**Product**
A rotating two-jaw hydraulic grab for demolition and sorting, 150 kg class, for mini excavators of 1.8 to 2.5 t.

**Who needs it**
Small demolition firms and hire fleets, through equipment dealers. They pull down light structures, sort rubble and load it with one machine. Drivers change often and service happens in the yard.

**Volume**
- 200 a year

**Work**
- Payload 400 kg; turn it in any attitude with its centre 150 mm off the rotation axis
- Withstand 12 kN pushed sideways on the middle of one jaw's edge
- Open to at least 800 mm
- Grip at each edge: at least 7 kN closed, 13 kN half open
- Close fully within 2 s
- Endless rotation, 20 to 30 rpm when empty
- Drop fines up to 25 mm; keep rubble over 40 mm
- Keep its grip if a hose fails

**Size and mass**
- At most 460 mm wide overall, with at least 350 mm of working edge
- At most 1,150 mm high, jaws closed, coupler fitting included
- At most 200 kg with coupler fitting

**Fits to**
- Wedge-lock coupler size 05: two 40 mm cross bars 207 mm apart, the rear one 3 mm higher; coupler body just under 180 mm wide; rear wedge face leaning 7°
- Grip circuit: double acting, 220 bar, 25 l/min
- Rotation circuit: double acting, 250 bar, 22 l/min
- Four G3/8 connections

**Environment and service**
- Concrete dust, mud and rain; stored outdoors
- Worn edges replaced on site with hand tools
- Daily greasing by hand gun, without dismantling
- Dealers can change the coupler fitting without cutting or welding

Processes and suppliers are open.

---

**What the push and the grip ask for**

The payload is the mild case: 400 kg weighs 3.9 kN. The 12 kN push on one edge is three times that and acts at the bottom of a tall tool. Every 100 mm of height adds 1.2 kN m to the joint that turns the grab, so height matters more for strength than for reach.

Turning the offset load with the axis level takes 3,924 N × 0.15 m = 589 N m.

**A rigid rotator, bought complete**

A rotator that swings freely under the arm is light, but it cannot push. I choose a rigid one with a vane motor and a two-way oil swivel, since endless rotation rules out hoses across the joint. Its ground vanes and seals are specialist work, so at 200 a year I buy it.

- Tilting: the lower bearing lies about 0.75 m above the edges, so 12 kN gives 9 kN m against a rating of 10.
- Bearings: their load centres are 135 mm apart. They take 8.9 / 0.135 = 66 kN above and 66 + 12 = 78 kN below, against static ratings of 116 and 216 kN.
- Torque: 700 N m at 210 bar and 830 at 250, against 589 needed.
- Speed: at 236 cm³ a turn, the full 22 l/min would give 93 rpm. A 1.1 mm orifice in each motor port holds the flow to about 6.5 l/min and the speed, after leakage, to about 25 rpm.

The flange sits on four M16 bolts on a 140 mm square. A diagonal push loads one bolt with 8.1 kN m / 0.198 m = 41 kN, well below its preload of about 100 kN.

**One cylinder between the jaws**

Two cylinders, one from the frame to each jaw, would each need the same bore for the same grip. One cylinder between the jaws pushes both with its full force. A link from jaw A's lever to a pin inward of and below jaw B's pivot makes them turn opposite ways, within 2°.

The 80 mm bore gives 5,027 mm² × 22 MPa = 110.6 kN. The link's face and the outer lever leave 101 mm for the barrel. This one is 92 mm across; a 90 mm bore with the same 6 mm wall needs 102.

The cylinder's arm about the pivot is 34 mm with the jaws closed and 89 mm wide open. Grip is 110.6 × 34 / 473 = 8 kN closed, about 15.5 kN half open and 20 kN wide open. Turning the lever up for a closed arm of 60 mm would help, but the stroke grows from 128 to 157 mm and only 281 mm remains between the retracted eyes. This cylinder would need 371. The closed grip therefore stays in doubt.

The stroke has 4 mm to spare past closing, which still brings worn blades together.

**When one jaw meets the work alone**

The other jaw's moment then passes through the link, whose arm is only 21.4 mm on the closed jaws: 110.6 × 34 / 21.4 = 176 kN. The link is therefore one piece of 50 mm plate with no weld in the load path. Its 22 mm shank sees 160 MPa, its upper eye 88,000 / 347 = 254 beside the nipple hole, and 323 at the valve's 280 bar. Fatigue there is still to be worked out.

The pin through the link bends between plates 66 mm apart: 176,000 × (66/4 − 50/8) / 4,209 = 430 MPa, or about 550 at 280 bar. S355 would yield, so all pins are 35 mm 42CrMo4, induction hardened and ground. They run in case-hardened bushes.

Each jaw hangs on two short pins. A single through pin, 473 mm up, would run into the barrel, whose underside is at 461, or on jaw B into the rod.

**Jaws that cut, carry and sieve**

Each jaw is a 6 mm shell of 450 HB wear steel between two 10 mm cheeks, with a rib in the middle and a 70 × 12.5 mm cross tube along the top. Twelve slots of 32 × 76 mm drop the fines. The slots are laser cut in the flat before the shell is rolled.

The cheeks reach inward until 38 mm is left between them on the closed jaws. Hollowed out for long timber, they would stand 49 mm or more apart, and rubble over 40 mm could slip out at the ends. I accept less room for timber. Left solid, the four longer cheeks would add 13 kg and bring the pieces alone to about 205. Five slots in each, 38 mm high, take 7 kg out again and drop fines too. The 12 mm bars between them brace the inner edge.

The blades are separate bars, 410 × 120 × 12 mm, bevelled on both edges so they can be turned. Four M12 countersunk screws hold each one, and their conical nuts sit below the wearing face.

At this volume I laser cut, roll, weld and turn; no piece I make needs a pattern or a die of its own. The pin holes are bored after welding, because welding moves them.

**Frame, head and coupler fitting**

The frame has two 10 mm side plates of wear steel carrying turned bosses, closed by S355 top and end plates. Arches in the end plates let the barrel and link rise as the jaws open.

The head is an 8 mm mild-steel U, clamped between a 10 mm adapter base and a 12 mm head plate, both wear steel. The head plate alone locates the rotator, so the bent U need not be accurate. Twelve M12 bolts hold the coupler fitting, so another can replace it.

**Oil lines**

Four DN8 hoses run round the rotator inside the head, from the unions to its ports. Two DN6 hoses loop over the barrel from the swivel to the holding valve. That valve bolts onto a pad welded to the barrel and feeds the far end through a steel pipe, so no hose lies between it and the trapped oil. It yields at 280 bar when a jaw is forced.

By estimate the DN6 loops keep a bend of R51 against a permitted R50, and pass the steel by 1 to 3 mm. So close a bend must be worked out over the jaws' whole travel. There is no wiring.

**Building and servicing it**

1. Weld, bore and paint the jaws and frame; press in the bushes.
2. Pin the link and the cylinder to both jaws.
3. Bolt the rotator on the frame, set the frame between the jaws, shim it and push in the four pivot pins.
4. Connect the lower hoses through the frame's windows, then fit the frame covers.
5. Bolt the coupler fitting, head and head plate together, lower them on, screw them to the rotator from above, then fit the end covers.

Each pin has a welded flag and one countersunk screw, so it can neither turn nor walk out. Eight capped grease nipples serve all the pivots and eyes.

**Check against the brief**

- Volume, 200 a year: met by the processes chosen.
- Payload 400 kg: met. The rotator is rated for 30 kN axially.
- Turning the offset load: met, 700 N m against 589. It turns more slowly than when empty, because the load leaves less pressure for the orifices.
- 12 kN push: missed by the sum, and to be tested. The rotator's bearings see 9 of the rated 10 kN m, but its upper face sees 12 × 0.851 = 10.2. The rotator must be rated for at least that at its upper face, which may cost mass and height. On the closed jaws the push raises 166 bar in the cylinder, below the valve's 280. The welded frame is to be tested too.
- Opening: met, about 890 mm between the blades' inner corners.
- Grip: met half open, with 15.5 kN before friction. Closed, friction in the greased pins may take 0.8 of the 8 kN, which leaves little over 7 before the cylinder's seals take their share. This is to be tested; if it falls short, the arm must grow and the cylinder be shortened.
- Closing time: met, 128 mm at 83 mm/s takes 1.5 s.
- Endless rotation: met. Speed: about 25 rpm by calculation, to be tested. The orifices turn up to 2.7 kW into heat. The other 15.5 l/min may cross the carrier's relief valve and add 6.5; whether its cooler copes must be asked.
- Sieving: met while the grab hangs upright, with 32 mm slots in the shells, and 38 mm both in the cheeks' slots and between the closed cheeks. Turned over: missed, since it can still lose rubble above the cheeks, where 65 mm is open beside the frame. That gap must shrink to 40 or less.
- Grip after a hose failure: to be tested; the valve on the barrel is there for it.
- Width: met, 415 mm over tube caps and union caps, with 410 mm of edge.
- Height: met, 1,020 mm.
- Mass: missed by estimate, and to be weighed. The pieces sum to 197.5 kg. Weld metal adds about 3, and hoses, oil and paint about 1.5, which makes 202 against 200. At least 2 kg must be saved elsewhere. A stronger rotator may add more, and that must be saved too.
- Coupler: met in the seats, 207 mm apart with the rear one 3 mm higher, and in the 7° wedge. The cheeks leave exactly 180 mm, so their welding tolerance is still to be set.
- Circuits and ports: met, with 280 bar hoses and four G3/8 unions.
- Dust, mud and rain: paint, a rod wiper, a dirt seal in the rotator and nipple caps are fitted; to be tested.
- Edge change: met, with an 8 mm key and a 19 mm socket. Greasing: only caps come off; the gun's reach to all eight nipples is to be tried.
- Coupler change: met as to cutting and welding, since the fitting is bolted. Two of the bolt heads lie in a 12 mm gap above the rotator's inlet block, so spanner access is to be tested.

Two more weak spots remain. The rotator has no brake, so an offset load may creep as oil leaks past the vanes. How fast must be known before release, and a brake may be needed. The lower hoses have so little clearance that their guards may brush the steel. A hose rubbed through would spray oil at 220 bar, so the frame must give the loops more room; how much has to be worked out.

The model that follows has neither the stronger rotator, nor the wider room for the lower hoses, nor the smaller gap above the cheeks, nor the saving in mass yet, and all four hold up its release.

design.py (build123d, millimetres) builds the pieces and their assembly, and ends with product, the parts list, where each made piece names the folder of its shop programs. Its other words: bodies: what moves as one, the first standing still; joins: how the copies of a body hold; joints: a tree, each at 0 in the pose drawn; stops: copies that meet at the end of a range; loops: pins that close a linkage; followers: pushed along until they touch; springs: their two ends; cables: drawn only; order: each copy with the way it comes from, and how far; show: about six seconds of the product at work; stands: false if it is held, hung or bolted down; mounted: what a wall, door or bench holds; part_of: the larger machine; digs: goes into the ground; carries: the load of its use; yearly: how many are made in a year; spec: the ratings, loads, sizes and flows of such a product; drives: what moves each axis; tools: tool points with their payload. Part 1 of 3:

FILE: design.py
"""Rotating demolition and sorting grab for mini excavators of 1.8 to 2.5 t.

x runs along the jaw pins, y is the way the jaws open; jaw A is at -y and jaw B at +y.
Heights count from the line where the outer faces of the closed blades meet.
Points of the jaws and the frame are (outward, height).
"""
import math

from build123d import *


A, B = -1, 1
SIDES = (A, B)

# Jaws
JAW_W, CHEEK_T = 400, 10
PIVOT, LEVER_PIN = (150, 473), (235, 507)
LINK_PIN = (95, 459)  # on jaw B: the link has the same arm on both closed jaws, and keeps them within 2 degrees
TUBE, TUBE_D, TUBE_WALL, TUBE_OUT, CAP_T, VENT_D = (212, 413), 70, 12.5, 1, 6, 4  # wall and vent
BELLY, SHELL_R, SHELL_T, RIM = (139, 290), 155, 6, 7
THROAT, RIB_NOSE, TOE = (100, 278, -95), (88, 50, 62), 44
CHEEK_INNER = [(140, 420, -20), (19, 400), (19, 48)]  # leaves 38 between the closed cheeks; the hollow clears the pivot pins' flags
CHEEK_SLOT_W, CHEEK_SLOT_R, CHEEK_SLOT_FROM = 38, 10, 32
CHEEK_SLOTS = [(367, 165), (317, 178), (267, 186), (217, 160), (167, 107)]  # height, and how far outward each one runs
CHEEK_HOLES, CHEEK_HOLE_D = [(227, 306), (178, 181), (72, 102)], 11
RIB_TOP, RIB_SHORT = (168, 388), 20
SLOT_W, SLOT_L, SLOT_COUNT, SLOT_PITCH = 32, 76, 4, 90
SLOT_ROWS = [81 + 135 * row for row in range(3)]  # along the shell, from its lower edge
STRIP_W, STRIP_T, STRIP_ROWS = 40, 6, (149, 283)
DRAIN, DRAIN_DOWN = (12, 14), 20
SLOPE = 32  # of the blades
BLADE_L, BLADE_W, BLADE_T, BEVEL = 410, 120, 12, 20
LAND = 6  # stands upright on the closed jaws, so that the blades meet flat
SEAT_W, SEAT_T, SEAT_LAND = 104, 12, 3
BLADE_BOLTS, BLADE_BOLT_PITCH, BLADE_BOLT_D = 4, 100, 12
SINK_D, SINK_BELOW = {10: 22.4, 12: 26.88}, 2  # ISO 10642; the blade screws' heads lie below the seat's face
NUT_POCKET_D, NUT_POCKET, NUT_BELOW, NUT_HEX, NUT_CONE, CONE_ANGLE = 28, 7.5, 2.5, 4.5, 4, 60  # conical blade nuts
LUG_T, MIDDLE_T, LEVER_X, MIDDLE_X, SUPPORT_X = 12, 16, 82, -16, 142
EYE_R, PIVOT_R, SUPPORT_RING = 30, 32, 45
HEEL, LUG_TAIL, LUG_FOOT, LUG_LAND = (152, 436, 16), (172, 392), 25, 3
MIDDLE_BACK, MIDDLE_TOE = (177, 482, -30), (150, 185)  # its toe wraps half the tube
WEB_T, WEB_Y, WEB_TOP = 6, 254, 475
WELD_GAP = 0.1
OPENING = 55  # degrees a jaw, to the nearest degree, for 900 between the blades

# Pins and bushes
PIN_D, PIN_PLAY, PIN_HEAD_D, PIN_HEAD_T, PIN_OUT, PIN_LEAD = 35, 0.08, 42, 10, 1, 2  # shanks
FLAG_T, FLAG_REACH, FLAG_R, FLAG_HOLE, LEVER_FLAG, LINK_FLAG = 8, 36, 15, 12, -80, -45  # flush screws leave the way to the pivots' nipples free
BUSH_D, BUSH_PRESS, EYE_BUSH_L = 42, 0.05, 23
BUSH_BORE = PIN_D + 0.04  # drawn as made; pressing closes it to the pins' nominal size
GREASE_W, GREASE_DEEP, GREASE_HOLE = 5, 0.7, 3
BOSS_D, BOSS_L, BOSS_NIPPLE, BOSS_SEAT = 70, 42, 13, 28.5
SHIM_D, SHIM_T, SHIMS, SHIM_PLAY = 56, 1, 2, 0.5  # outside each boss, none to four as the welded jaw needs; inside, the boss stands free
SIDE_PLAY, EYE_SEAT, EYE_FLAT, SPOT_D = 1, 27.5, 27, 16
LINK_T, CYLINDER_EYE_L = 50, 62
LINK_W, LINK_BLEND = 22, 15  # the link carries 176 kN when only one jaw meets the work
LINK_NIPPLE = 45  # the lower eye's nipple looks up and outward, away from the load and from the eye's weakest section
GUARD_D, GUARD_BORE, GUARD_TOP = 28, 20, 42
LEAD = 1  # lead-in chamfers
G18, G14, G38 = (9.73, 0.907), (13.16, 1.337), (16.66, 1.337)  # ISO 228 pipe threads: diameter, pitch
CLEAR = {6: 6.6, 8: 9, 10: 11, 12: 13.5, 16: 17.5}  # ISO 273

# Frame
FRAME_TOP, FRAME_T, FRAME_X = 664, 10, 120
TOP_SIZE, TOP_T, PAD_SIZE, PAD_T = (262, 275), 12, 170, 10
SIDE_EDGE = [(132, 402), (*PIVOT, 48), (196, 505), (232, 529), (232, 541), (175, 586, -12), (128, FRAME_TOP - TOP_T)]
SIDE_ARCH, EAR_CLEAR = 416, 4.5
WINDOW, WINDOW_R = (180, 104), 40  # behind the frame cover
FRAME_COVER, FRAME_COVER_Z, FRAME_COVER_T, FRAME_COVER_R, FRAME_COVER_BOLT = (256, 134), 577, 3, 15, 114
END_Y, END_T, END_FOOT = 103, 8, 520
END_ARCH = [(75, 500), (24, 566, 51), (-59, 590, 8), (-79, 548), (-79, 500)]

# Rotator; its heights count from the pad
FLANGE_BOLTS, SPIGOT_D, SPIGOT_L, SPIGOT_PLAY = 140, 60, 9, 0.1
FOOT_R, FOOT_H, FLANGE_R, FLANGE_H, DISC_R, DISC_H, PLUG_H = 20, 3, 74, 33, 80, 40, 19
EAR_R, EAR_ROOT, FORGE_DRAFT, FORGE_BLEND, FORGE_EDGE = 21, 50, 4, 10, 5
ROTATOR_D, CASE_H, RING_H, STATOR_H, PORT_PLATE_H = 165, 57, 106, 142, 148
PILOT_D, PILOT_H = 112, 224
CASE_SCREWS, CASE_PCD, CASE_SCREW_L, CASE_TAP, CASE_DOWEL = 12, 146, 110, 22, (10, 60)
CASE_RING, CASE_GROOVE = (126, 2), (125.4, 130.8, 1.5)  # an O-ring in each joint of the case
CROWN_PCD, CROWN_ANGLES, CROWN_TAP, CROWN_DOWEL = 140, (30, 60), 24, (12, 24)  # two screws in each quarter
LOWER_BEARING, LOWER_H, UPPER_BEARING, UPPER_H = (80, 125, 29), 65, (55, 90, 23), 183  # 32016 and 32011, back to back
COLLAR_D, COLLAR_BLEND, DIRT_SEAL_W, SHAFT_SEAL_H, SHAFT_NUT, SHAFT_CAP_H = 95, 10, 7, 100, (75, 11), 8
SHAFT_WASHER, WASHER_TEETH, WASHER_TAB = (67, 81, 1.5), (17, 6), (8, 2.5)  # MB 11: rim, tips, thickness; count, width; width, depth
SHAFT_KEYWAY, NUT_SLOT = (8.2, 3, 16), (7, 3)  # for the washer's tab and its bent tooth: width, depth, length
SPLINES, SPLINE_D, SPLINE_W = 12, (70, 74), 9
CAM, LOBES, ROTOR_R, ROTOR_PLAY = (55, 61), 3, 54.8, 0.02  # rotor and vanes are ground to this play at each end
VANES, VANE_T, VANE_L, VANE_SLOT, VANE_SPRING, SPRING_HOLE = 12, 5, 14.5, 39.5, (2.4, 3.2), (3.6, 10)
KIDNEY_DEEP, SHADOW_R, SHADOW_DEEP, GALLERIES, GALLERY = 3, 42, 1.5, (57, 46), (6, 4)
SWIVEL_D, SWIVEL_SEALS, SWIVEL_GROOVES, ROTARY_SEAL = 68, (152, 165, 178), (158.5, 171.5), 4
DUCT_D, DUCT_Y, MOTOR_DUCT, GRIP_DUCT, SHAFT_DUCT = 5.5, 6.5, (-90.5, 158), (-44, 168), (15, 22)  # where each line turns, and at what height
INLET_DEEP, RESTRICTOR, ORIFICE_D = 14, (8, 6), 1.1  # a drilled M8 plug in the floor of each motor port
OUTLET_R, OUTLET_ANGLES, OUTLET_HOLE, EXTENSION_L = 60, (-80, 50), 30, 27
BLOCK_X, BLOCK_W, BLOCK_H, BLOCK_RIB, INLET_X, INLET_H = -120, 64, (84, 165), (24, 175), -100, (98, 149)

# Head and adapter
HEAD_TOP, HEAD_BOTTOM, HEAD_L, HEAD_W, HEAD_T, HEAD_BEND, HEAD_CORNER = 871, 732, 286, 314, 8, 10, 6
HEAD_PLATE_T = 12
ARCH_TOP, ARCH_W = 793, (200, 100)
COVER_X, COVER_TOP, COVER_T, COVER_BEND, COVER_FLANGE, COVER_STEP, COVER_GAP = 172, 870, 4, 4, 54, 848, 2
COVER_BOLT_X, COVER_BOLT_Z = 132, (748, 830)
COVER_PLAY, COVER_SHIM = 1, (20, 102)  # the covers go in with play, and shims, as many as the bent head needs, fill it under the bolts
WELD_NUT, WELD_NUT_HOLE = (14, 6.5, 10.4, 0.9), 10.5  # DIN 929 M8: flats, height, collar and its height
UNION_Y, UNION_Z, UNION_HOLE = 92, (761, 823), 17
BASE_SIZE, BASE_T, BASE_HOLE, BASE_PITCH, BASE_ROW, BASE_SLIT = (288, 282), 10, 164, 86, 125, 1
BASE_BOLTS = [((k - 1.5) * BASE_PITCH, side * BASE_ROW) for k in range(4) for side in SIDES] + [(x, side * 27) for x in (-108, 108) for side in SIDES]
HOOK_T, HOOK_Y = 20, 100
HOOK_SEAT, REAR_SEAT = (135, 975, -21), (-72, 978, -21)  # seats for a wedge-lock coupler, size 05
HOOK_EDGE = [(135, 940, 51), (150, 982, 38), (135, 1013, 5), (133, 1001, 4), HOOK_SEAT, (112, 992, -32), (22, 968, 52), (-45, 1001, 5), REAR_SEAT, (-99, 1000, 5)]
HOOK_FOOT, HOOK_BACK = (-130, 135), 997
HOOK_WINDOW = [(-13, 963, 5), (54, 963, 5), (29, 964, 28), (11, 964, 28)]
HOOK_ARCH, WEDGE_NOTCH = (18, 902, 22), (-137, 957, 20)
WEDGE_L, WEDGE_W, WEDGE_T, WEDGE_UP, WEDGE_LEAN = 270, 72, 15, 76, 7

# Cylinder, 80 x 45 x 132; places along it count from the base pin
BORE, BARREL_D, ROD_D = 80, 92, 45  # bore and rod
RETRACT, OVERTRAVEL = 128, 4  # the overtravel keeps the jaws closing on worn blades
NECK, BASE_BACK, BARREL_START, BASE_FACE, BASE_NECK_D = EYE_FLAT, 32, 43, 48, 56
BASE_PREP = (4, 4)  # weld bevel: depth, width
PISTON_L, PISTON_NOSE, PISTON_NOSE_D, PISTON_FLATS, PISTON_PLAY = 54, 20, 58, (50, 15), 0.3  # a spanner of 50 draws it up to 400 N m
PISTON_THREAD, PISTON_SEAT = (27, 2), (30, 12)  # diameter and pitch; diameter and length
PISTON_GUIDES, PISTON_SEAL, PISTON_GROOVE = (22, 44), 34, (64.5, 6.3)  # ISO 7425-1
GUIDE_W, GUIDE_T, GUIDE_GROOVE, ROD_SEAL_T, ROD_SEAL_W, ROD_SEAL_GROOVE = 8, 1.5, 8.2, 4, 5.8, 6.3  # ISO 5597
WIPER_GROOVE, WIPER_LAND_D, WIPER_H = 5, 50.5, 8  # ISO 6195 type A
SEAL_SQUEEZE = 0.15  # of a seal's section
ROD_SHORT, ROD_RELIEF, ROD_RING, ROD_PREP = 1, 3, (26.9, 2.8, 5), 6
ROD_TIP, LOCK_AT, LOCK_L = (22, 10), 6, 16  # the locking screw bears on a plain tip, and spares the thread
GLAND_L, GLAND_NOSE, GLAND_NOSE_D, GLAND_FLANGE, GLAND_PLAY, ROD_PLAY = 64, 12, 64, 10, 0.08, 0.3
GLAND_THREAD, GLAND_CORE, GLAND_THREAD_L, RELIEF_W, BORE_LEAD = (84, 1.5), 82.4, 18, 4, 5
GLAND_RING, BACKUP_W, GLAND_GUIDES, GLAND_SEAL, GLAND_WIPER = (75.2, 5.4, 16), 1.4, (12, 24), 42, 57
SPANNER_D, SPANNER_DEEP, SPANNER_PCD = 6, 7, 74
PORT_TILT, PORT_FLAT, PORT_D, PORT_BLOCK, PORT_H = 70, 45, 6, (22, 28), 20
PLUG_THREAD, PLUG_L, PLUG_HOLE = (12, 1.5), 10, 15  # DIN 906
BASE_PORT, VALVE_PORTS, VALVE_PAD, VALVE_PAD_W = 64, (218, 240), (196, 252), 36
PIPE_D, PIPE_WALL, PIPE_SOCKET, PIPE_PLAY = 10, 1.5, 8, 0.1
VALVE, VALVE_W, VALVE_H, VALVE_SINK, VALVE_INLET = (160, 260), 54, 28, 8, (17, 10)  # an inlet at each end: off the middle, and in from the end
VALVE_SCREWS = [(side * 12, s) for s in (205, 231) for side in SIDES]

# Hoses
SMALL_BEND, LARGE_BEND = (28, 12, 42), (UNION_Y - BLOCK_W / 2, 20, 58)  # hose ends: height, radius, reach
INLET_TURNS, OUTLET_TURNS, HEAD_HOSE_BOW = (53, -149), (0, -114), 15
# The grip hoses, 365 and 308 long, pass these points with this heading and climb
GRIP_LOOPS = [[("barrel", (-69, 7, 574), 45, 22), ("frame", (83, 47, 614), -36, -2), ("frame", (102, -27, 618), -114, 6)],
              [("barrel", (-100, -42, 505), -79, -17), ("barrel", (-82, -82, 507), -54, 24), ("barrel", (-53, -101, 536), -5, 49)]]


def polar(centre, radius, angle):
    return centre[0] + radius * math.cos(math.radians(angle)), centre[1] + radius * math.sin(math.radians(angle))


def bearing(start, end):
    return math.degrees(math.atan2(end[1] - start[1], end[0] - start[0]))


def on_blade(along, inward):
    """A point measured up the blade's slope, and in from its outer face."""
    return polar(polar((0, 0), along, SLOPE), inward, SLOPE + 90)


# Sizes that follow from the others
SHELL_W = JAW_W - 2 * CHEEK_T
SEAT_TO = BEVEL + SEAT_W
SHELL_IN = BELLY[1] * math.cos(math.radians(SLOPE)) - BELLY[0] * math.sin(math.radians(SLOPE)) - SHELL_R
SHELL_LOW = BELLY[0] * math.cos(math.radians(SLOPE)) + BELLY[1] * math.sin(math.radians(SLOPE)) - SEAT_TO
SHELL_LEAN = bearing(BELLY, TUBE) - math.degrees(math.acos((SHELL_R - SHELL_T - TUBE_D / 2) / math.dist(BELLY, TUBE)))
SHELL_TURN = SHELL_LEAN + 90 - SLOPE
SHELL_ARC = math.radians(SHELL_TURN) * (SHELL_R - SHELL_T / 2)
SHELL_L = SHELL_LOW + SHELL_ARC + math.sqrt(math.dist(BELLY, TUBE) ** 2 - (SHELL_R - SHELL_T - TUBE_D / 2) ** 2)
SLOT_XS = [(k - (SLOT_COUNT - 1) / 2) * SLOT_PITCH for k in range(SLOT_COUNT)]
BLADE_BOLT_XS = [(k - (BLADE_BOLTS - 1) / 2) * BLADE_BOLT_PITCH for k in range(BLADE_BOLTS)]
MIDDLE_FACE = MIDDLE_X + MIDDLE_T / 2
LINK_X = MIDDLE_FACE - MIDDLE_T - SIDE_PLAY - LINK_T / 2
CYLINDER_X = MIDDLE_FACE + SIDE_PLAY + CYLINDER_EYE_L / 2
SPACER_X = CYLINDER_X + CYLINDER_EYE_L / 2 + SIDE_PLAY
SPACER_L = LEVER_X - LUG_T / 2 - SPACER_X
WEB_FOOT = TUBE[1] + (TUBE_D / 2 + SHELL_T - (WEB_Y - WEB_T / 2 - TUBE[0]) * math.cos(math.radians(SHELL_LEAN))) / math.sin(math.radians(SHELL_LEAN))
BOSS_X = SUPPORT_X - LUG_T / 2 - SHIM_PLAY - SHIMS * SHIM_T - BOSS_L
PIVOT_PIN_L = SUPPORT_X - LEVER_X + LUG_T - PIN_OUT  # ends inside the lever, clear of the link
LEVER_PIN_L, LINK_PIN_L = (span + LUG_T + PIN_OUT for span in (2 * LEVER_X, MIDDLE_FACE + LEVER_X - LUG_T / 2))
BLADE_HOLE, BLADE_SINK = CLEAR[BLADE_BOLT_D], SINK_D[BLADE_BOLT_D] + 2 * SINK_BELOW
NUT_CONE_D = BLADE_HOLE + 2 * NUT_CONE * math.tan(math.radians(CONE_ANGLE / 2))
PIVOT_SCREW, LEVER_SCREW, LINK_SCREW = polar(PIVOT, FLAG_REACH, -90), polar(LEVER_PIN, FLAG_REACH, LEVER_FLAG), polar(LINK_PIN, FLAG_REACH, LINK_FLAG)
LINK_L, LINK_SLOPE = math.dist((-LEVER_PIN[0], LEVER_PIN[1]), LINK_PIN), bearing((-LEVER_PIN[0], LEVER_PIN[1]), LINK_PIN)
ROTATOR_Z = FRAME_TOP + PAD_T
HEAD_CEILING = HEAD_TOP - HEAD_T - HEAD_PLATE_T
ROTATOR_H = HEAD_CEILING - ROTATOR_Z
FLANGE_HOLES = [(x * FLANGE_BOLTS / 2, y * FLANGE_BOLTS / 2) for x in SIDES for y in SIDES]
CASE_HOLES = [polar((0, 0), CASE_PCD / 2, (k + 0.5) * 360 / CASE_SCREWS) for k in range(CASE_SCREWS)]
CASE_DOWELS = [(0, side * CASE_PCD / 2) for side in SIDES]
CROWN_HOLES = [polar((0, 0), CROWN_PCD / 2, quarter + angle) for quarter in range(0, 360, 90) for angle in CROWN_ANGLES]
OUTLET_HOLES = [polar((0, 0), OUTLET_R, angle) for angle in OUTLET_ANGLES]
VALVE_HOLES = [(side * VALVE_INLET[0], end - side * VALVE_INLET[1]) for side, end in zip(SIDES, VALVE)]
VANE_PITCH, ROTOR_H = 360 / VANES, STATOR_H - RING_H - 2 * ROTOR_PLAY
SHAFT_NUT_H = UPPER_H + UPPER_BEARING[2] + SHAFT_WASHER[2]
VANE_ANGLES = [k * VANE_PITCH for k in range(VANES)]
VANE_REACHES = [CAM[1], CAM[1], CAM[0], CAM[0]] * LOBES  # each vane stands at the end of a dwell
RAMPS = [angle + VANE_PITCH / 2 for angle in VANE_ANGLES[1::2]]  # falling and rising by turns
COVER_W, COVER_H = HEAD_W - 2 * (HEAD_T + COVER_PLAY), COVER_TOP - HEAD_BOTTOM
COVER_LIP = COVER_X - HEAD_L / 2 - COVER_GAP
BASE_TOP = HEAD_TOP + BASE_T
NUT_ON_TOP = [x < -BASE_PITCH or abs(y) < HOOK_Y for x, y in BASE_BOLTS]  # under the wedge bar and between the cheeks
EXTENDED = 2 * LEVER_PIN[0]
PISTON_AT = BASE_FACE + RETRACT
GLAND_AT = PISTON_AT + PISTON_L + OVERTRAVEL
BARREL_END = GLAND_AT + GLAND_L - GLAND_FLANGE
ROD_L = EXTENDED - EYE_FLAT - PISTON_AT - ROD_SHORT
ROD_SHOULDER = PISTON_L - ROD_SHORT
PIPE_FROM, PIPE_TO = BASE_PORT + PORT_BLOCK[1] / 2 - PIPE_SOCKET, VALVE_PAD[0] + PIPE_SOCKET
UP, DOWN = (Align.CENTER, Align.CENTER, Align.MIN), (Align.CENTER, Align.CENTER, Align.MAX)


def on_shell(along, out=0.0):
    """A point measured along the shell from its lower edge, and out from its outer face; and the way that face looks there."""
    rolled = min(max(along - SHELL_LOW, 0), SHELL_ARC)
    facing = SLOPE - 90 + SHELL_TURN * rolled / SHELL_ARC
    return polar(polar(BELLY, SHELL_R + out, facing), along - SHELL_LOW - rolled, facing + 90), facing


def belt(*wheels):
    """The face inside a belt that runs anticlockwise round wheels (x, y, r). No r is a corner, a negative r a hollow."""
    wheels, spans = [(*wheel, 0)[:3] for wheel in wheels], []
    for start, end in zip(wheels, wheels[1:] + wheels[:1]):
        way = bearing(start, end) + math.degrees(math.asin((start[2] - end[2]) / math.dist(start[:2], end[:2])))
        spans.append((polar(start, start[2], way - 90), polar(end, end[2], way - 90), polar((0, 0), 1, way)))
    with BuildSketch() as face:
        with BuildLine():
            for (start, end, way), (after, _, _) in zip(spans, spans[1:] + spans[:1]):
                Line(start, end)
                if math.dist(end, after) > 1e-6:
                    TangentArc(end, after, tangent=way)
        make_face()
    return face.sketch


def plate(outline, thickness, holes=()):
    """A plate about z = 0, with holes given as (diameter, places)."""
    with BuildPart() as part:
        extrude(outline, amount=thickness / 2, both=True)
        for diameter, places in holes:
            with Locations(*places):
                Hole(diameter / 2)
    return part.part


def slab(width, height, radius):
    with BuildSketch() as face:
        RectangleRounded(width, height, radius)
    return face.sketch


def turned(*points):
    """A piece turned about z from its half section, (diameter, z)."""
    with BuildPart() as part:
        with BuildSketch(Plane.XZ):
            with BuildLine():
                Polyline(*[(d / 2, z) for d, z in points], close=True)
            make_face()
        revolve(axis=Axis.Z)
    return part.part


def sleeve(outer, bore, start, end, lead=LEAD):
    """The half section of a sleeve whose bore has a lead-in at both ends."""
    return [(bore + 2 * lead, start), (outer, start), (outer, end), (bore + 2 * lead, end), (bore, end - lead), (bore, start + lead)]


def ring(bore, outer, width):
    return turned((bore, 0), (outer, 0), (outer, width), (bore, width))


def groove(surface, root, start, width):
    """The corners of a groove in a half section, in the direction of width."""
    return [(surface, start), (root, start), (root, start + width), (surface, start + width)]


def hexagon(flats, start, end):
    """A chamfered hexagon along z."""
    face, past, edge = 0.95 * flats, 1.25 * flats, 0.09 * flats
    with BuildPart() as part:
        with BuildSketch(Plane.XY.offset(start)):
            RegularPolygon(flats / 2, 6, major_radius=False)
        extrude(amount=end - start)
        add(turned((0, start), (face, start), (past, start + edge), (past, end - edge), (face, end), (0, end)), mode=Mode.INTERSECT)
    return part.part


def duct(diameter, *points):
    """Drillings from point to point; every second one is smaller, and ends in its neighbours."""
    with BuildPart() as part:
        for k, (start, end) in enumerate(zip(map(Vector, points), map(Vector, points[1:]))):
            with Locations(Plane((start + end) / 2, z_dir=end - start)):
                Cylinder((diameter - 1.2 * (k % 2)) / 2, (end - start).length + (diameter - 0.4) * (1 - k % 2))
    return part.part


# ---------------------------------------------------------------- jaws

def shell(side):
    stations = (0, SHELL_LOW, SHELL_LOW + SHELL_ARC / 2, SHELL_LOW + SHELL_ARC, SHELL_L)
    outer, inner = ([on_shell(along, out)[0] for along in stations] for out in (0, -SHELL_T))
    with BuildPart() as part:
        with BuildSketch():
            with BuildLine():
                Polyline(outer[1], outer[0], inner[0], inner[1])
                ThreePointArc(*inner[1:4])
                Polyline(inner[3], inner[4], outer[4], outer[3])
                ThreePointArc(*outer[1:4])
            make_face()
        extrude(amount=SHELL_W / 2, both=True)
        for row in SLOT_ROWS:  # cut in the flat, so their ends stand square to the rolled plate
            with BuildPart(mode=Mode.PRIVATE) as slot:
                for out in (2 * SHELL_T, -2 * SHELL_T):
                    low, high = (Vector(on_shell(row + end * SLOT_L / 2, out)[0]) for end in SIDES)
                    with BuildSketch(Plane((low + high) / 2, x_dir=high - low, z_dir=(high - low).cross(Vector(0, 0, 1)))):
                        SlotOverall((high - low).length, SLOT_W)
                loft(ruled=True)
            with Locations(*[(0, 0, x) for x in SLOT_XS]):
                add(slot.part, mode=Mode.SUBTRACT)
        drain, facing = on_shell(SHELL_L - DRAIN_DOWN)
        with BuildSketch(Plane((*drain, side * CYLINDER_X), x_dir=(0, 0, 1), z_dir=polar((0, 0), 1, facing))):
            RectangleRounded(*DRAIN, 2)
        extrude(amount=-SHELL_T, mode=Mode.SUBTRACT)
    return part.part


def make_shell_a():
    return shell(A)


def make_shell_b():
    return shell(B)


def make_cheek():
    """Closes the jaw's end; its slots drop fines and save mass."""
    seat = BLADE_T + SEAT_T
    with BuildSketch() as outline:
        add(belt(on_blade(TOE, seat), on_blade(SEAT_TO, seat), on_blade(SEAT_TO, SHELL_IN - RIM), (*BELLY, SHELL_R + RIM),
                 (*TUBE, TUBE_D / 2 + SHELL_T + RIM), *CHEEK_INNER))
        for height, end in CHEEK_SLOTS:
            with Locations(((CHEEK_SLOT_FROM + end) / 2, height)):
                RectangleRounded(end - CHEEK_SLOT_FROM, CHEEK_SLOT_W, CHEEK_SLOT_R, mode=Mode.SUBTRACT)
    return plate(outline.sketch, CHEEK_T, [(TUBE_D + 2 * WELD_GAP, [TUBE]), (CHEEK_HOLE_D, CHEEK_HOLES)])


def make_rib():
    seat, inside = BLADE_T + SEAT_T, -SHELL_T - WELD_GAP
    outline = belt(on_blade(TOE, seat), on_blade(SEAT_TO, seat), (*BELLY, SHELL_R + inside), on_shell(SHELL_L - RIB_SHORT, inside)[0],
                   TUBE, RIB_TOP, THROAT, RIB_NOSE)
    return plate(outline, CHEEK_T, [(TUBE_D + 2 * WELD_GAP, [TUBE])])


def make_wear_strip():
    with BuildPart() as strip:
        Box(SHELL_W, STRIP_W, STRIP_T)
    return strip.part


def make_cross_tube():
    with BuildPart() as tube:
        Cylinder(TUBE_D / 2, JAW_W + 2 * TUBE_OUT)
        Hole(TUBE_D / 2 - TUBE_WALL)
        with Locations(Plane.YZ):  # vents the welded tube
            with Locations((0, SLOT_PITCH / 2)):
                Cylinder(VENT_D / 2, TUBE_D, align=DOWN, mode=Mode.SUBTRACT)
    return tube.part


def make_tube_cap():
    with BuildPart() as cap:
        Cylinder(TUBE_D / 2, CAP_T)
    return cap.part


def lug(edge, pins, screws=(), thickness=LUG_T):
    """A plate that saddles the cross tube and laps over the shell's top edge."""
    foot = SHELL_L - LUG_FOOT
    outline = belt(TUBE, on_shell(SHELL_L + WELD_GAP, -SHELL_T)[0], on_shell(SHELL_L + WELD_GAP, WELD_GAP)[0], on_shell(foot, WELD_GAP)[0], on_shell(foot, LUG_LAND)[0], *edge)
    return plate(outline, thickness, [(TUBE_D + 2 * WELD_GAP, [TUBE]), (PIN_D, pins)] + [(10, screws)] * bool(screws))


def make_hinge_support():
    return lug([(*TUBE, SUPPORT_RING), (*PIVOT, PIVOT_R), HEEL, LUG_TAIL], [PIVOT], [PIVOT_SCREW])


def make_lever():
    return lug([(*LEVER_PIN, EYE_R), (*PIVOT, PIVOT_R), LUG_TAIL], [PIVOT, LEVER_PIN], [LEVER_SCREW])


def make_middle_lever():
    return lug([(*LEVER_PIN, EYE_R), MIDDLE_BACK, *[polar(TUBE, SUPPORT_RING, angle) for angle in MIDDLE_TOE]], [LEVER_PIN], thickness=MIDDLE_T)


LINK_LEVER_EDGE = [(*LEVER_PIN, EYE_R), (*LINK_PIN, EYE_R), LUG_TAIL]


def make_link_lever():
    return lug(LINK_LEVER_EDGE, [PIVOT, LEVER_PIN, LINK_PIN])


def make_middle_link_lever():
    return lug(LINK_LEVER_EDGE, [LEVER_PIN, LINK_PIN], [LINK_SCREW], MIDDLE_T)


def make_narrow_web():
    half = LINK_T / 2 + SIDE_PLAY
    return plate(belt((-half, 0), (half, 0), (half, WEB_TOP - WEB_FOOT), (-half, WEB_TOP - WEB_FOOT)), WEB_T)


def make_wide_web():
    width, height = LEVER_X - LUG_T / 2 - MIDDLE_FACE, WEB_TOP - WEB_FOOT
    step = LEVER_PIN[1] - math.sqrt(EYE_R ** 2 - (WEB_Y - WEB_T / 2 - LEVER_PIN[0]) ** 2) - WEB_FOOT  # up to the spacer
    return plate(belt((0, 0), (width, 0), (width, step), (width - SPACER_L, step), (width - SPACER_L, height), (0, height)), WEB_T)


def make_spacer():
    return turned(*sleeve(2 * EYE_R, PIN_D, 0, SPACER_L, LEAD / 2))


BLADE_EDGE = [(BLADE_W / 2, 0), polar((BLADE_W / 2, 0), LAND, 90 + SLOPE), (BLADE_W / 2 - BEVEL, BLADE_T)]
BLADE_SECTION = BLADE_EDGE + [(-y, z) for y, z in BLADE_EDGE[::-1]]
SEAT_SECTION = [(BEVEL - BLADE_W / 2 + y, z) for y, z in [(0, 0), (SEAT_W, 0), (SEAT_W, SEAT_T), (BEVEL, SEAT_T), (0, SEAT_LAND)]]


def make_blade():
    """Bevelled on both edges, so that it can be turned when one is worn."""
    with BuildPart() as blade:
        with BuildSketch(Plane.YZ):
            Polygon(*BLADE_SECTION, align=None)
        extrude(amount=BLADE_L / 2, both=True)
        with Locations(*[Location((x, 0, 0), (180, 0, 0)) for x in BLADE_BOLT_XS]):
            CounterBoreHole(BLADE_HOLE / 2, NUT_POCKET_D / 2, NUT_POCKET)
        with Locations(*[Location((x, 0, NUT_BELOW + NUT_HEX), (180, 0, 0)) for x in BLADE_BOLT_XS]):  # the nuts' cones take the blows, below the wearing face
            CounterSinkHole(BLADE_HOLE / 2, NUT_CONE_D / 2, counter_sink_angle=CONE_ANGLE)
    return blade.part


def make_blade_seat():
    with BuildPart() as seat:
        with BuildSketch(Plane.YZ):
            Polygon(*SEAT_SECTION, align=None)
        extrude(amount=BLADE_L / 2, both=True)
        with Locations(*[(x, 0, SEAT_T) for x in BLADE_BOLT_XS]):
            CounterSinkHole(BLADE_HOLE / 2, BLADE_SINK / 2, counter_sink_angle=90)
    return seat.part


# ---------------------------------------------------------------- pins, bushes and link

def pin(length):
    shank, head = PIN_D - PIN_PLAY, PIN_HEAD_D
    return turned((0, -length), (shank - PIN_LEAD, -length), (shank, PIN_LEAD - length), (shank, 0), (head, 0),
                  (head, PIN_HEAD_T - LEAD), (head - 2 * LEAD, PIN_HEAD_T), (0, PIN_HEAD_T))


def make_pivot_pin():
    return pin(PIVOT_PIN_L)


def make_lever_pin():
    return pin(LEVER_PIN_L)


def make_link_pin():
    return pin(LINK_PIN_L)


def make_pin_flag():
    """Welded to a pin's head; its screw keeps the pin from turning and from walking out."""
    with BuildPart() as flag:
        add(plate(belt((0, 0, FLAG_R), (FLAG_REACH, 0, FLAG_R)), FLAG_T, [(PIN_HEAD_D, [(0, 0)])]))
        with Locations((FLAG_REACH, 0, FLAG_T / 2)):
            CounterSinkHole(FLAG_HOLE / 2, SINK_D[10] / 2, counter_sink_angle=90)
    return flag.part


def bush(length, outside=(), inside=()):
    outer = BUSH_D + BUSH_PRESS
    return turned((BUSH_BORE + LEAD, 0), (outer - LEAD, 0), (outer, LEAD), *outside, (outer, length - LEAD), (outer - LEAD, length),
                  (BUSH_BORE + LEAD, length), (BUSH_BORE, length - LEAD / 2), *inside, (BUSH_BORE, LEAD / 2))


def make_pivot_bush():  # grease runs round the outer groove and through to the inner one
    with BuildPart() as part:
        add(bush(BOSS_L, groove(BUSH_D + BUSH_PRESS, BUSH_D - 2 * GREASE_DEEP, BOSS_NIPPLE - GREASE_W / 2, GREASE_W),
                 groove(BUSH_BORE, PIN_D + 2 * GREASE_DEEP, BOSS_NIPPLE + GREASE_W / 2, -GREASE_W)))
        with Locations(Plane.YZ):
            with Locations((0, BOSS_NIPPLE)):
                Cylinder(GREASE_HOLE / 2, BUSH_D, align=UP, mode=Mode.SUBTRACT)
    return part.part


def make_eye_bush():  # two in each eye, with the grease between them
    return bush(EYE_BUSH_L)


def make_shim():
    return ring(PIN_D + SHIM_PLAY, SHIM_D, SHIM_T)


def nipple_seat(seat):
    """What a spot face and a G1/8 hole toward +y take out of a housing."""
    with BuildPart() as cut:
        with Locations(Plane((0, seat, 0), z_dir=(0, 1, 0))):
            Cylinder(SPOT_D / 2, seat / 2, align=UP)
            Cylinder(G18[0] / 2, seat, align=DOWN)
    return cut.part


def greased(outer, start, end, nipple, seat):
    """A housing for bushes, with a seat for a grease nipple."""
    with BuildPart() as part:
        add(turned(*sleeve(outer, BUSH_D, start, end)))
        with Locations((0, 0, nipple)):
            add(nipple_seat(seat), mode=Mode.SUBTRACT)
    return part.part


def make_frame_boss():
    return greased(BOSS_D, 0, BOSS_L, BOSS_NIPPLE, BOSS_SEAT)


def make_cylinder_eye():
    with BuildPart() as eye:
        add(greased(2 * EYE_R, -CYLINDER_EYE_L / 2, CYLINDER_EYE_L / 2, 0, EYE_SEAT))
        split(bisect_by=Plane.YZ.offset(EYE_FLAT), keep=Keep.BOTTOM)  # the flat for the base or the rod
    return eye.part


def make_nipple_guard():
    with BuildPart() as guard:
        Cylinder(GUARD_D / 2, GUARD_TOP, align=UP)
        Hole(GUARD_BORE / 2)
        with Locations(Plane.YZ):
            Cylinder(EYE_R, 2 * GUARD_D, mode=Mode.SUBTRACT)
    return guard.part


def link_outline():
    with BuildSketch() as outline:
        Rectangle(LINK_L, LINK_W, align=(Align.MIN, Align.CENTER))
        with Locations((0, 0), (LINK_L, 0)):
            Circle(EYE_R)
        fillet(outline.vertices().filter_by(lambda corner: abs(abs(corner.Y) - LINK_W / 2) < 0.01), LINK_BLEND)
    return outline.sketch


LINK_ENDS = [Pos(0, 0), Pos(LINK_L, 0) * Rot(0, 0, LINK_NIPPLE - 90)]


def make_link_bar():
    """Shank and eyes are one piece of plate, so that no weld carries the load."""
    with BuildPart() as link:
        add(plate(link_outline(), LINK_T, [(BUSH_D, [(0, 0), (LINK_L, 0)])]))
        chamfer(link.edges().filter_by(GeomType.CIRCLE).filter_by(lambda edge: abs(edge.radius - BUSH_D / 2) < 0.01), LEAD)
        with Locations(*LINK_ENDS):
            add(nipple_seat(EYE_SEAT), mode=Mode.SUBTRACT)
    return link.part


# ---------------------------------------------------------------- cylinder

def make_cylinder_base():
    return turned((0, NECK), (BASE_NECK_D, NECK), (BASE_NECK_D, BASE_BACK), (BARREL_D - 4 * LEAD, BASE_BACK), (BARREL_D, BASE_BACK + 2 * LEAD),
                  (BARREL_D, BARREL_START - BASE_PREP[1]), (BARREL_D - 2 * BASE_PREP[0], BARREL_START), (BORE - WELD_GAP, BARREL_START),
                  (BORE - WELD_GAP, BASE_FACE - LEAD), (BORE - WELD_GAP - 2 * LEAD, BASE_FACE), (0, BASE_FACE))


PORT_FLATS = [(BASE_PORT - PORT_BLOCK[1] / 2 - LEAD, BASE_PORT + PORT_BLOCK[1] / 2 + LEAD), (VALVE_PAD[0] - LEAD, VALVE_PAD[1] + LEAD)]


def make_barrel():
    thread, relief = GLAND_THREAD[0], BARREL_END - GLAND_THREAD_L - RELIEF_W
    with BuildPart() as barrel:
        add(turned((BORE, BARREL_START + LEAD / 2), (BORE + LEAD, BARREL_START), (BARREL_D, BARREL_START), (BARREL_D, BARREL_END), (thread + LEAD, BARREL_END), (thread, BARREL_END - LEAD / 2),
                   *groove(thread, thread + LEAD, relief + RELIEF_W, -RELIEF_W)[:3], (GLAND_CORE, relief), (BORE, relief - BORE_LEAD)))
        for start, end in PORT_FLATS:
            with Locations((0, PORT_FLAT, start)):
                Box(BARREL_D, BARREL_D, end - start, align=(Align.CENTER, Align.MIN, Align.MIN), mode=Mode.SUBTRACT)
        with Locations(*[Plane((0, 0, s), z_dir=(0, 1, 0)) for s in (BASE_PORT, VALVE_PORTS[1])]):
            Cylinder(PORT_D / 2, BARREL_D, align=UP, mode=Mode.SUBTRACT)
    return barrel.part


def make_gland():
    seat, rod, thread = BORE - GLAND_PLAY, ROD_D + ROD_PLAY, GLAND_THREAD[0]
    flange = GLAND_L - GLAND_FLANGE
    start = flange - GLAND_THREAD_L
    grooves = [(ROD_SEAL_T, GLAND_SEAL, ROD_SEAL_GROOVE), *[(GUIDE_T, at, GUIDE_GROOVE) for at in GLAND_GUIDES[::-1]]]
    with BuildPart() as gland:
        add(turned((rod + 2 * LEAD, 0), (GLAND_NOSE_D, 0), (GLAND_NOSE_D, GLAND_NOSE), (seat - 2 * LEAD, GLAND_NOSE), (seat, GLAND_NOSE + LEAD),
                   *groove(seat, GLAND_RING[0], GLAND_RING[2], GLAND_RING[1]), (seat, start), (thread - 3 * LEAD, start), (thread, start + 1.5 * LEAD),
                   *groove(thread, thread - 2.5 * LEAD, flange - RELIEF_W, RELIEF_W)[:3], (BARREL_D, flange), (BARREL_D, GLAND_L - LEAD), (BARREL_D - 2 * LEAD, GLAND_L),
                   (WIPER_LAND_D, GLAND_L), *groove(WIPER_LAND_D, ROD_D + 2 * ROD_SEAL_T, GLAND_WIPER + WIPER_GROOVE, -WIPER_GROOVE)[:3], (rod, GLAND_WIPER),
                   *[p for deep, at, wide in grooves for p in groove(rod, ROD_D + 2 * deep, at + wide, -wide)], (rod, LEAD)))
        with Locations((0, 0, GLAND_L)):
            with PolarLocations(SPANNER_PCD / 2, 2):
                Cylinder(SPANNER_D / 2, SPANNER_DEEP, align=DOWN, mode=Mode.SUBTRACT)
    return gland.part


def make_piston():
    outer, thread, (seat, seat_l) = BORE - PISTON_PLAY, PISTON_THREAD[0], PISTON_SEAT
    guide = BORE - 2 * GUIDE_T
    with BuildPart() as piston:
        add(turned((thread, 0), (PISTON_NOSE_D, 0), (PISTON_NOSE_D, PISTON_NOSE), (outer, PISTON_NOSE), *groove(outer, guide, PISTON_GUIDES[0], GUIDE_GROOVE),
                   *groove(outer, PISTON_GROOVE[0], PISTON_SEAL, PISTON_GROOVE[1]), *groove(outer, guide, PISTON_GUIDES[1], GUIDE_GROOVE), (outer, PISTON_L),
                   (seat + 2 * LEAD, PISTON_L), (seat, PISTON_L - 2 * LEAD), (seat, PISTON_L - seat_l - LEAD), (thread, PISTON_L - seat_l - LEAD)))
        with PolarLocations(PISTON_FLATS[0] / 2, 2):
            Box(BORE, BORE, PISTON_FLATS[1], align=(Align.MIN, Align.CENTER, Align.MIN), mode=Mode.SUBTRACT)
        with Locations(Plane((0, 0, LOCK_AT), z_dir=(0, 1, 0))):  # M6 locking screw
            Cylinder(6 / 2, BORE, align=UP, mode=Mode.SUBTRACT)
    return piston.part


def make_rod():
    thread, seat, seat_from = PISTON_THREAD[0], PISTON_SEAT[0] - GLAND_PLAY, ROD_SHOULDER - PISTON_SEAT[1]
    return turned((0, 0), (ROD_TIP[0] - LEAD, 0), (ROD_TIP[0], LEAD / 2), ROD_TIP, (thread - 3 * LEAD, ROD_TIP[1]), (thread, ROD_TIP[1] + 1.5 * LEAD),
                  *groove(thread, thread - 3 * LEAD, seat_from - ROD_RELIEF, ROD_RELIEF)[:3], (seat, seat_from),
                  *groove(seat, ROD_RING[0], seat_from + ROD_RING[2], ROD_RING[1]), (seat, ROD_SHOULDER), (ROD_D - 2 * LEAD, ROD_SHOULDER), (ROD_D, ROD_SHOULDER + 3 * LEAD),
                  (ROD_D, ROD_L - ROD_PREP), (ROD_D - 2 * ROD_PREP, ROD_L), (0, ROD_L))


def make_port_block():
    """Stands on the barrel at z = 0. Once it is welded all round, the pipe is pushed through it toward +y, and a plug closes the bore"""
    with BuildPart() as block:
        Box(*PORT_BLOCK, PORT_H, align=UP)
        Cylinder(PORT_D / 2, PORT_H / 2, align=UP, mode=Mode.SUBTRACT)
        with Locations(Plane((0, -PORT_BLOCK[1] / 2, PORT_H / 2), z_dir=(0, -1, 0))):
            CounterBoreHole((PIPE_D + PIPE_PLAY) / 2, PLUG_THREAD[0] / 2, PLUG_HOLE)
    return block.part


VALVE_TAP = 14


def make_valve_pad():
    """y counts from the base pin. One port leads down to the rod end, the other along the pipe to the base end"""
    with BuildPart() as pad:
        with Locations((0, sum(VALVE_PAD) / 2, 0)):
            Box(VALVE_PAD_W, VALVE_PAD[1] - VALVE_PAD[0], PORT_H, align=UP)
        with Locations((0, VALVE_PORTS[0], PORT_H)):
            Hole(PORT_D / 2, PORT_H / 2 + PORT_D / 2)
        with Locations((0, VALVE_PORTS[1], PORT_H)):
            Hole(PORT_D / 2)
        with Locations(*[(*screw, PORT_H) for screw in VALVE_SCREWS]):
            Hole(6 / 2, VALVE_TAP)
        with Locations(Plane((0, VALVE_PAD[0], PORT_H / 2), z_dir=(0, -1, 0))):
            CounterBoreHole(PORT_D / 2 - LEAD / 2, (PIPE_D + PIPE_PLAY) / 2, PIPE_SOCKET, VALVE_PORTS[0] - VALVE_PAD[0])
    return pad.part


def make_feed_pipe():
    return ring(PIPE_D - 2 * PIPE_WALL, PIPE_D, PIPE_TO - PIPE_FROM)


# ---------------------------------------------------------------- frame

def make_frame_side():
    """The ears lie just above the cross tubes of the open jaws."""
    tube_open = polar(PIVOT, math.dist(PIVOT, TUBE), bearing(PIVOT, TUBE) + OPENING)
    low = SIDE_EDGE[0]
    arch = (low[0] ** 2 + (SIDE_ARCH - low[1]) ** 2) / (2 * (SIDE_ARCH - low[1]))
    with BuildSketch() as outline:
        add(belt(*SIDE_EDGE, *[(-wheel[0], *wheel[1:]) for wheel in SIDE_EDGE[::-1]]))
        with Locations((0, SIDE_ARCH - arch)):
            Circle(arch, mode=Mode.SUBTRACT)
        with Locations(*[(side * tube_open[0], tube_open[1]) for side in SIDES]):
            Circle(TUBE_D / 2 + EAR_CLEAR, mode=Mode.SUBTRACT)
        with Locations((0, FRAME_COVER_Z)):
            RectangleRounded(*WINDOW, WINDOW_R, mode=Mode.SUBTRACT)
    return plate(outline.sketch, FRAME_T, [(BOSS_D + 2 * WELD_GAP, [(side * PIVOT[0], PIVOT[1]) for side in SIDES]), (8, FRAME_COVER_SCREWS)])


FRAME_COVER_SCREWS = [(side * FRAME_COVER_BOLT, FRAME_COVER_Z) for side in SIDES]


def make_frame_end():
    """The arch lets the barrel and the link rise as the jaws open."""
    half, top = FRAME_X - FRAME_T / 2, FRAME_TOP - TOP_T
    with BuildSketch() as outline:
        add(belt((-half, END_FOOT), (half, END_FOOT), (half, top), (-half, top)))
        add(belt(*END_ARCH), mode=Mode.SUBTRACT)
    return plate(outline.sketch, END_T)


def make_frame_top():
    return plate(slab(*TOP_SIZE, 5), TOP_T, [(SPIGOT_D + 2 * LEAD, [(0, 0)]), (CLEAR[16], FLANGE_HOLES), (OUTLET_HOLE, OUTLET_HOLES)])


def make_rotator_pad():
    return plate(slab(PAD_SIZE, PAD_SIZE, 5), PAD_T, [(SPIGOT_D, [(0, 0)]), (CLEAR[16], FLANGE_HOLES), (OUTLET_HOLE, OUTLET_HOLES)])


def make_frame_cover():
    return plate(slab(*FRAME_COVER, FRAME_COVER_R), FRAME_COVER_T, [(CLEAR[8], [(side * FRAME_COVER_BOLT, 0) for side in SIDES])])


# ---------------------------------------------------------------- head and adapter

def channel(width, depth, thickness, radius):
    """The section of a U whose back lies on y = 0 and whose legs point to -y."""
    with BuildSketch() as section:
        for inset, mode in ((0, Mode.ADD), (thickness, Mode.SUBTRACT)):
            half, bend = width / 2 - inset, radius + thickness - inset
            add(belt((-half, -depth), (half, -depth), (half - bend, -inset - bend, bend), (bend - half, -inset - bend, bend)), mode=mode)
    return section.sketch


def head_wall():
    """Outline of a wall of the head, from its foot up."""
    half, corner, rise = HEAD_L / 2, HEAD_CORNER, ARCH_TOP - HEAD_BOTTOM
    right = [(ARCH_W[1] / 2 - 2, rise - 4, -4), (ARCH_W[0] / 2 + 3, corner, corner), (half - corner, corner, corner), (half, HEAD_TOP - HEAD_BOTTOM)]
    return belt(*right, *[(-wheel[0], *wheel[1:]) for wheel in right[::-1]])


def make_head():
    depth = HEAD_TOP - HEAD_BOTTOM
    with BuildPart() as head:
        with BuildSketch(Plane.YZ):
            add(channel(HEAD_W, depth, HEAD_T, HEAD_BEND))
        extrude(amount=HEAD_L / 2, both=True)
        with BuildSketch(Plane.XZ):
            with Locations((0, -depth)):
                add(head_wall())
        extrude(amount=HEAD_W, both=True, mode=Mode.INTERSECT)
        Hole(BASE_HOLE / 2)  # clears the rotator's pilot and screws
        with Locations(*BASE_BOLTS):
            Hole(CLEAR[12] / 2)
        with Locations(*[Plane((side * COVER_BOLT_X, 0, z - HEAD_TOP), z_dir=(0, 1, 0)) for side in SIDES for z in COVER_BOLT_Z]):
            Hole(CLEAR[8] / 2)
    return head.part


def make_head_plate():
    """Bolted under the roof, it alone locates the rotator, by pilot and dowel, and takes its bending to the adapter bolts"""
    return plate(slab(HEAD_L, HEAD_W - 2 * (HEAD_T + HEAD_BEND), 5), HEAD_PLATE_T,
                 [(PILOT_D + 3 * WELD_GAP, [(0, 0)]), (CROWN_DOWEL[0] + 3 * WELD_GAP, [(CROWN_PCD / 2, 0)]), (CLEAR[12], CROWN_HOLES + BASE_BOLTS)])


def cover_flange():
    """A side flange of a head cover, as (depth from the face, height): it steps down to pass under the head's bend."""
    bend, step = COVER_BEND + COVER_T, COVER_STEP - HEAD_BOTTOM
    return [(bend, 0), (COVER_FLANGE, 0), (COVER_FLANGE, step), (COVER_LIP, step), (COVER_LIP, COVER_H - LEAD),
            (bend + COVER_T / 2, COVER_H - LEAD), (bend + COVER_T / 2, COVER_H - bend), (bend, COVER_H - bend)]


def cover(ports):
    """Its face lies on z = 0 and its flanges point to -z; y is the height above its lower edge."""
    bend = COVER_BEND + COVER_T
    with BuildPart() as part:
        with BuildSketch(Plane.XZ):
            add(channel(COVER_W, COVER_FLANGE, COVER_T, COVER_BEND))
        extrude(amount=-COVER_H)
        with BuildSketch(Plane.ZY):
            add(belt((0, 0), (0, COVER_H - bend), *[(-depth, height) for depth, height in cover_flange()[-2:0:-1]]))
        extrude(amount=COVER_W, both=True, mode=Mode.INTERSECT)
        with BuildSketch(Plane.YZ):  # the lip along the top
            add(channel(2 * COVER_H, COVER_LIP, COVER_T, COVER_BEND))
            split(bisect_by=Plane.YZ)
        extrude(amount=COVER_W / 2 - bend, both=True)
        with Locations(*[Plane((0, z - HEAD_BOTTOM, COVER_BOLT_X - COVER_X), z_dir=(1, 0, 0)) for z in COVER_BOLT_Z]):
            Hole(WELD_NUT_HOLE / 2)
        if ports:
            with Locations(*ports):
                Hole(UNION_HOLE / 2)
    return part.part


UNION_HOLES = [(side * UNION_Y, z - HEAD_BOTTOM) for side in SIDES for z in UNION_Z]


def make_port_cover():
    return cover(UNION_HOLES)


def make_rear_cover():
    return cover([])


def make_cover_shim():
    half = (COVER_BOLT_Z[1] - COVER_BOLT_Z[0]) / 2
    return plate(slab(*COVER_SHIM, 3), COVER_PLAY, [(CLEAR[8], [(0, side * half) for side in SIDES])])


def make_adapter_base():
    with BuildSketch() as outline:
        add(slab(*BASE_SIZE, 5))
        with Locations(*[(x, math.copysign(BASE_SIZE[1] / 2, y)) for (x, y), nut_on_top in zip(BASE_BOLTS, NUT_ON_TOP) if not nut_on_top]):  # the cut is led in from the edge
            Rectangle(BASE_SLIT, BASE_SIZE[1] - 2 * BASE_ROW, mode=Mode.SUBTRACT)
    return plate(outline.sketch, BASE_T, [(BASE_HOLE, [(0, 0)]), (CLEAR[12], BASE_BOLTS)])


def on_wedge(up, out=0.0):
    """A point measured up the adapter cheek's sloping back, and out from it."""
    return polar(polar((HOOK_FOOT[0], BASE_TOP), up, 90 + WEDGE_LEAN), out, 180 + WEDGE_LEAN)


def make_adapter_cheek():
    with BuildSketch() as outline:
        add(belt(on_wedge(0), (HOOK_FOOT[1], BASE_TOP), *HOOK_EDGE, on_wedge(HOOK_BACK - BASE_TOP)))
        add(belt(*HOOK_WINDOW), mode=Mode.SUBTRACT)
        with Locations((HOOK_ARCH[0], BASE_TOP)):
            SlotCenterToCenter(2 * (HOOK_ARCH[1] - BASE_TOP), 2 * HOOK_ARCH[2], rotation=90, mode=Mode.SUBTRACT)
        with Locations(WEDGE_NOTCH[:2]):
            Circle(WEDGE_NOTCH[2], mode=Mode.SUBTRACT)
    return plate(outline.sketch, HOOK_T)


def make_wedge_bar():
    return plate(slab(WEDGE_L, WEDGE_W, 5), WEDGE_T)

# ---------------------------------------------------------------- the bought rotator: a balanced vane motor with a two-way oil swivel

# Its case is bolted up first; the shaft goes in from below, through seals and rotor, and the nut on top sets the bearings; a tab washer locks it.
# The plugs of its cross drillings are not drawn

def splines(play):
    with BuildSketch() as section:
        Circle(SPLINE_D[0] / 2 + play)
        with PolarLocations(0, SPLINES, start_angle=VANE_PITCH / 2):
            Rectangle(SPLINE_D[1], SPLINE_W + 2 * play, align=(Align.MIN, Align.CENTER))
        Circle(SPLINE_D[1] / 2 + play, mode=Mode.INTERSECT)
    return section.sketch


def forged_flange():
    """Four ears, drafted both ways from the parting line."""
    half = (FLANGE_H - FOOT_H) / 2
    with BuildSketch() as outline:
        Circle(FLANGE_R)
        for x, y in FLANGE_HOLES:
            add(belt((x, y, EAR_R), (0, 0, EAR_ROOT)))
        fillet(outline.vertices().filter_by(lambda corner: abs(math.hypot(corner.X, corner.Y) - FLANGE_R) < 0.01 and abs(corner.X * corner.Y) > 1), FORGE_BLEND)
    with BuildPart() as flange:
        with BuildSketch(Plane.XY.offset(FOOT_H + half)):
            add(outline.sketch)
        extrude(amount=half, taper=FORGE_DRAFT)
        mirror(about=Plane.XY.offset(FOOT_H + half))
        levels = flange.edges().group_by(Axis.Z)
        fillet(levels[0] + levels[-1], FORGE_EDGE)
    return flange.part


def make_rotator_shaft():
    spigot, neck, nut_top = SPIGOT_D - SPIGOT_PLAY, 2 * FLANGE_R - FORGE_EDGE, SHAFT_NUT_H + SHAFT_NUT[1]
    with BuildPart() as shaft:
        add(turned((0, -SPIGOT_L), (spigot - 2 * LEAD, -SPIGOT_L), (spigot, LEAD - SPIGOT_L), (spigot, PLUG_H), (neck, PLUG_H), (neck, FLANGE_H), (2 * DISC_R, FLANGE_H),
                   (2 * DISC_R, DISC_H), (COLLAR_D, DISC_H), (COLLAR_D, LOWER_H), (LOWER_BEARING[0], LOWER_H), (LOWER_BEARING[0], RING_H), (SWIVEL_D, RING_H),
                   *[p for h in SWIVEL_GROOVES for p in groove(SWIVEL_D, SWIVEL_D - 6, h - 3, 6)], (SWIVEL_D, UPPER_H - LEAD), (UPPER_BEARING[0], UPPER_H - LEAD),
                   (UPPER_BEARING[0], nut_top), (UPPER_BEARING[0] - 2 * LEAD, nut_top + LEAD), (0, nut_top + LEAD)))
        for diameter, h, blend in ((COLLAR_D, DISC_H, COLLAR_BLEND), (LOWER_BEARING[0], LOWER_H, 1.5 * LEAD)):
            fillet(shaft.edges().filter_by(GeomType.CIRCLE).filter_by(lambda edge: abs(edge.radius - diameter / 2) + abs(edge.arc_center.Z - h) < 0.01), blend)
        with BuildSketch(Plane.XY.offset(RING_H)):
            add(splines(0))
        extrude(amount=STATOR_H - RING_H - LEAD)
        with Locations((UPPER_BEARING[0] / 2, 0, nut_top + LEAD)):
            Box(2 * SHAFT_KEYWAY[1], SHAFT_KEYWAY[0], SHAFT_KEYWAY[2], align=DOWN, mode=Mode.SUBTRACT)
        add(forged_flange())
        with Locations(*FLANGE_HOLES):
            Cylinder(FOOT_R, FOOT_H + FORGE_EDGE, align=UP)
            Hole(CLEAR[16] / 2)
        with Locations(Plane((FLANGE_R - 2, 0, PLUG_H), z_dir=(1, 0, 0))):  # the plugged side outlet
            Cylinder(13, 12)
        with BuildSketch(Plane((FLANGE_R + 4, 0, PLUG_H), z_dir=(1, 0, 0))):
            RegularPolygon(6, 6)
        extrude(amount=-6, mode=Mode.SUBTRACT)
        inner, level = SHAFT_DUCT
        for angle, h in zip(OUTLET_ANGLES, SWIVEL_GROOVES):
            add(duct(DUCT_D, *[(*polar((0, 0), r, angle), z) for r, z in ((OUTLET_R, FOOT_H), (OUTLET_R, level), (inner, level), (inner, h), (SWIVEL_D / 2, h))]), mode=Mode.SUBTRACT)
        with Locations(*[(*hole, FOOT_H) for hole in OUTLET_HOLES]):
            Cylinder(G14[0] / 2, 13, align=UP, mode=Mode.SUBTRACT)
    return shaft.part


def make_rotor():
    with BuildPart() as rotor:
        with BuildSketch(Plane.XY.offset(RING_H + ROTOR_PLAY)):
            Circle(ROTOR_R)
            add(splines(SPIGOT_PLAY / 2), mode=Mode.SUBTRACT)
            with PolarLocations(VANE_SLOT, VANES):
                Rectangle(ROTOR_R, VANE_T + SPIGOT_PLAY, align=(Align.MIN, Align.CENTER), mode=Mode.SUBTRACT)
        extrude(amount=ROTOR_H)
    return rotor.part


def kidneys(inner):
    """The ports that lie over the cam's ramps."""
    with BuildSketch() as ports:
        Circle(CAM[1])
        Circle(inner, mode=Mode.SUBTRACT)
        for angle in VANE_ANGLES[::2]:
            add(belt((0, 0), polar((0, 0), 2 * CAM[1], angle), polar((0, 0), 2 * CAM[1], angle + VANE_PITCH)), mode=Mode.SUBTRACT)
    return ports.sketch


DOWEL_H = RING_H - CASE_DOWEL[0]


def case_part(*section):
    """A layer of the case from its half section, with the holes for the case's screws and dowels."""
    with BuildPart() as part:
        add(turned(*section))
        with Locations(*[(*hole, CASE_H) for hole in CASE_HOLES]):
            Cylinder(CLEAR[10] / 2, PORT_PLATE_H - CASE_H, align=UP, mode=Mode.SUBTRACT)
        with Locations(*[(*hole, DOWEL_H) for hole in CASE_DOWELS]):
            Cylinder(CASE_DOWEL[0] / 2, CASE_DOWEL[1] + LEAD, align=UP, mode=Mode.SUBTRACT)
    return part.part


def rim(start, end):
    return [(ROTATOR_D - 2 * LEAD, start), (ROTATOR_D, start + LEAD), (ROTATOR_D, end - LEAD), (ROTATOR_D - 2 * LEAD, end)]


def face_groove(h, way):
    """The corners of an O-ring's groove in a joint of the case, from the inside out."""
    inner, outer, deep = CASE_GROOVE
    return [(inner, h), (inner, h + way * deep), (outer, h + way * deep), (outer, h)]


def seal_groove(bore, shaft, h):
    return groove(bore, shaft + 2 * ROTARY_SEAL, h + ROTARY_SEAL / 2, -ROTARY_SEAL)


def make_rotator_cover():
    (shaft, outer, width), bore = LOWER_BEARING, LOWER_BEARING[0] + 2 * SPIGOT_PLAY
    seat = LOWER_H + width
    with BuildPart() as part:
        add(case_part((outer, CASE_H), *rim(CASE_H, RING_H), (bore, RING_H), *seal_groove(bore, shaft, SHAFT_SEAL_H), (bore, seat + 1), (outer - 12, seat + 1), (outer - 12, seat), (outer, seat)))
        with BuildSketch(Plane.XY.offset(RING_H)):  # shadow ports balance the rotor
            add(kidneys(SHADOW_R))
        extrude(amount=-SHADOW_DEEP, mode=Mode.SUBTRACT)
    return part.part
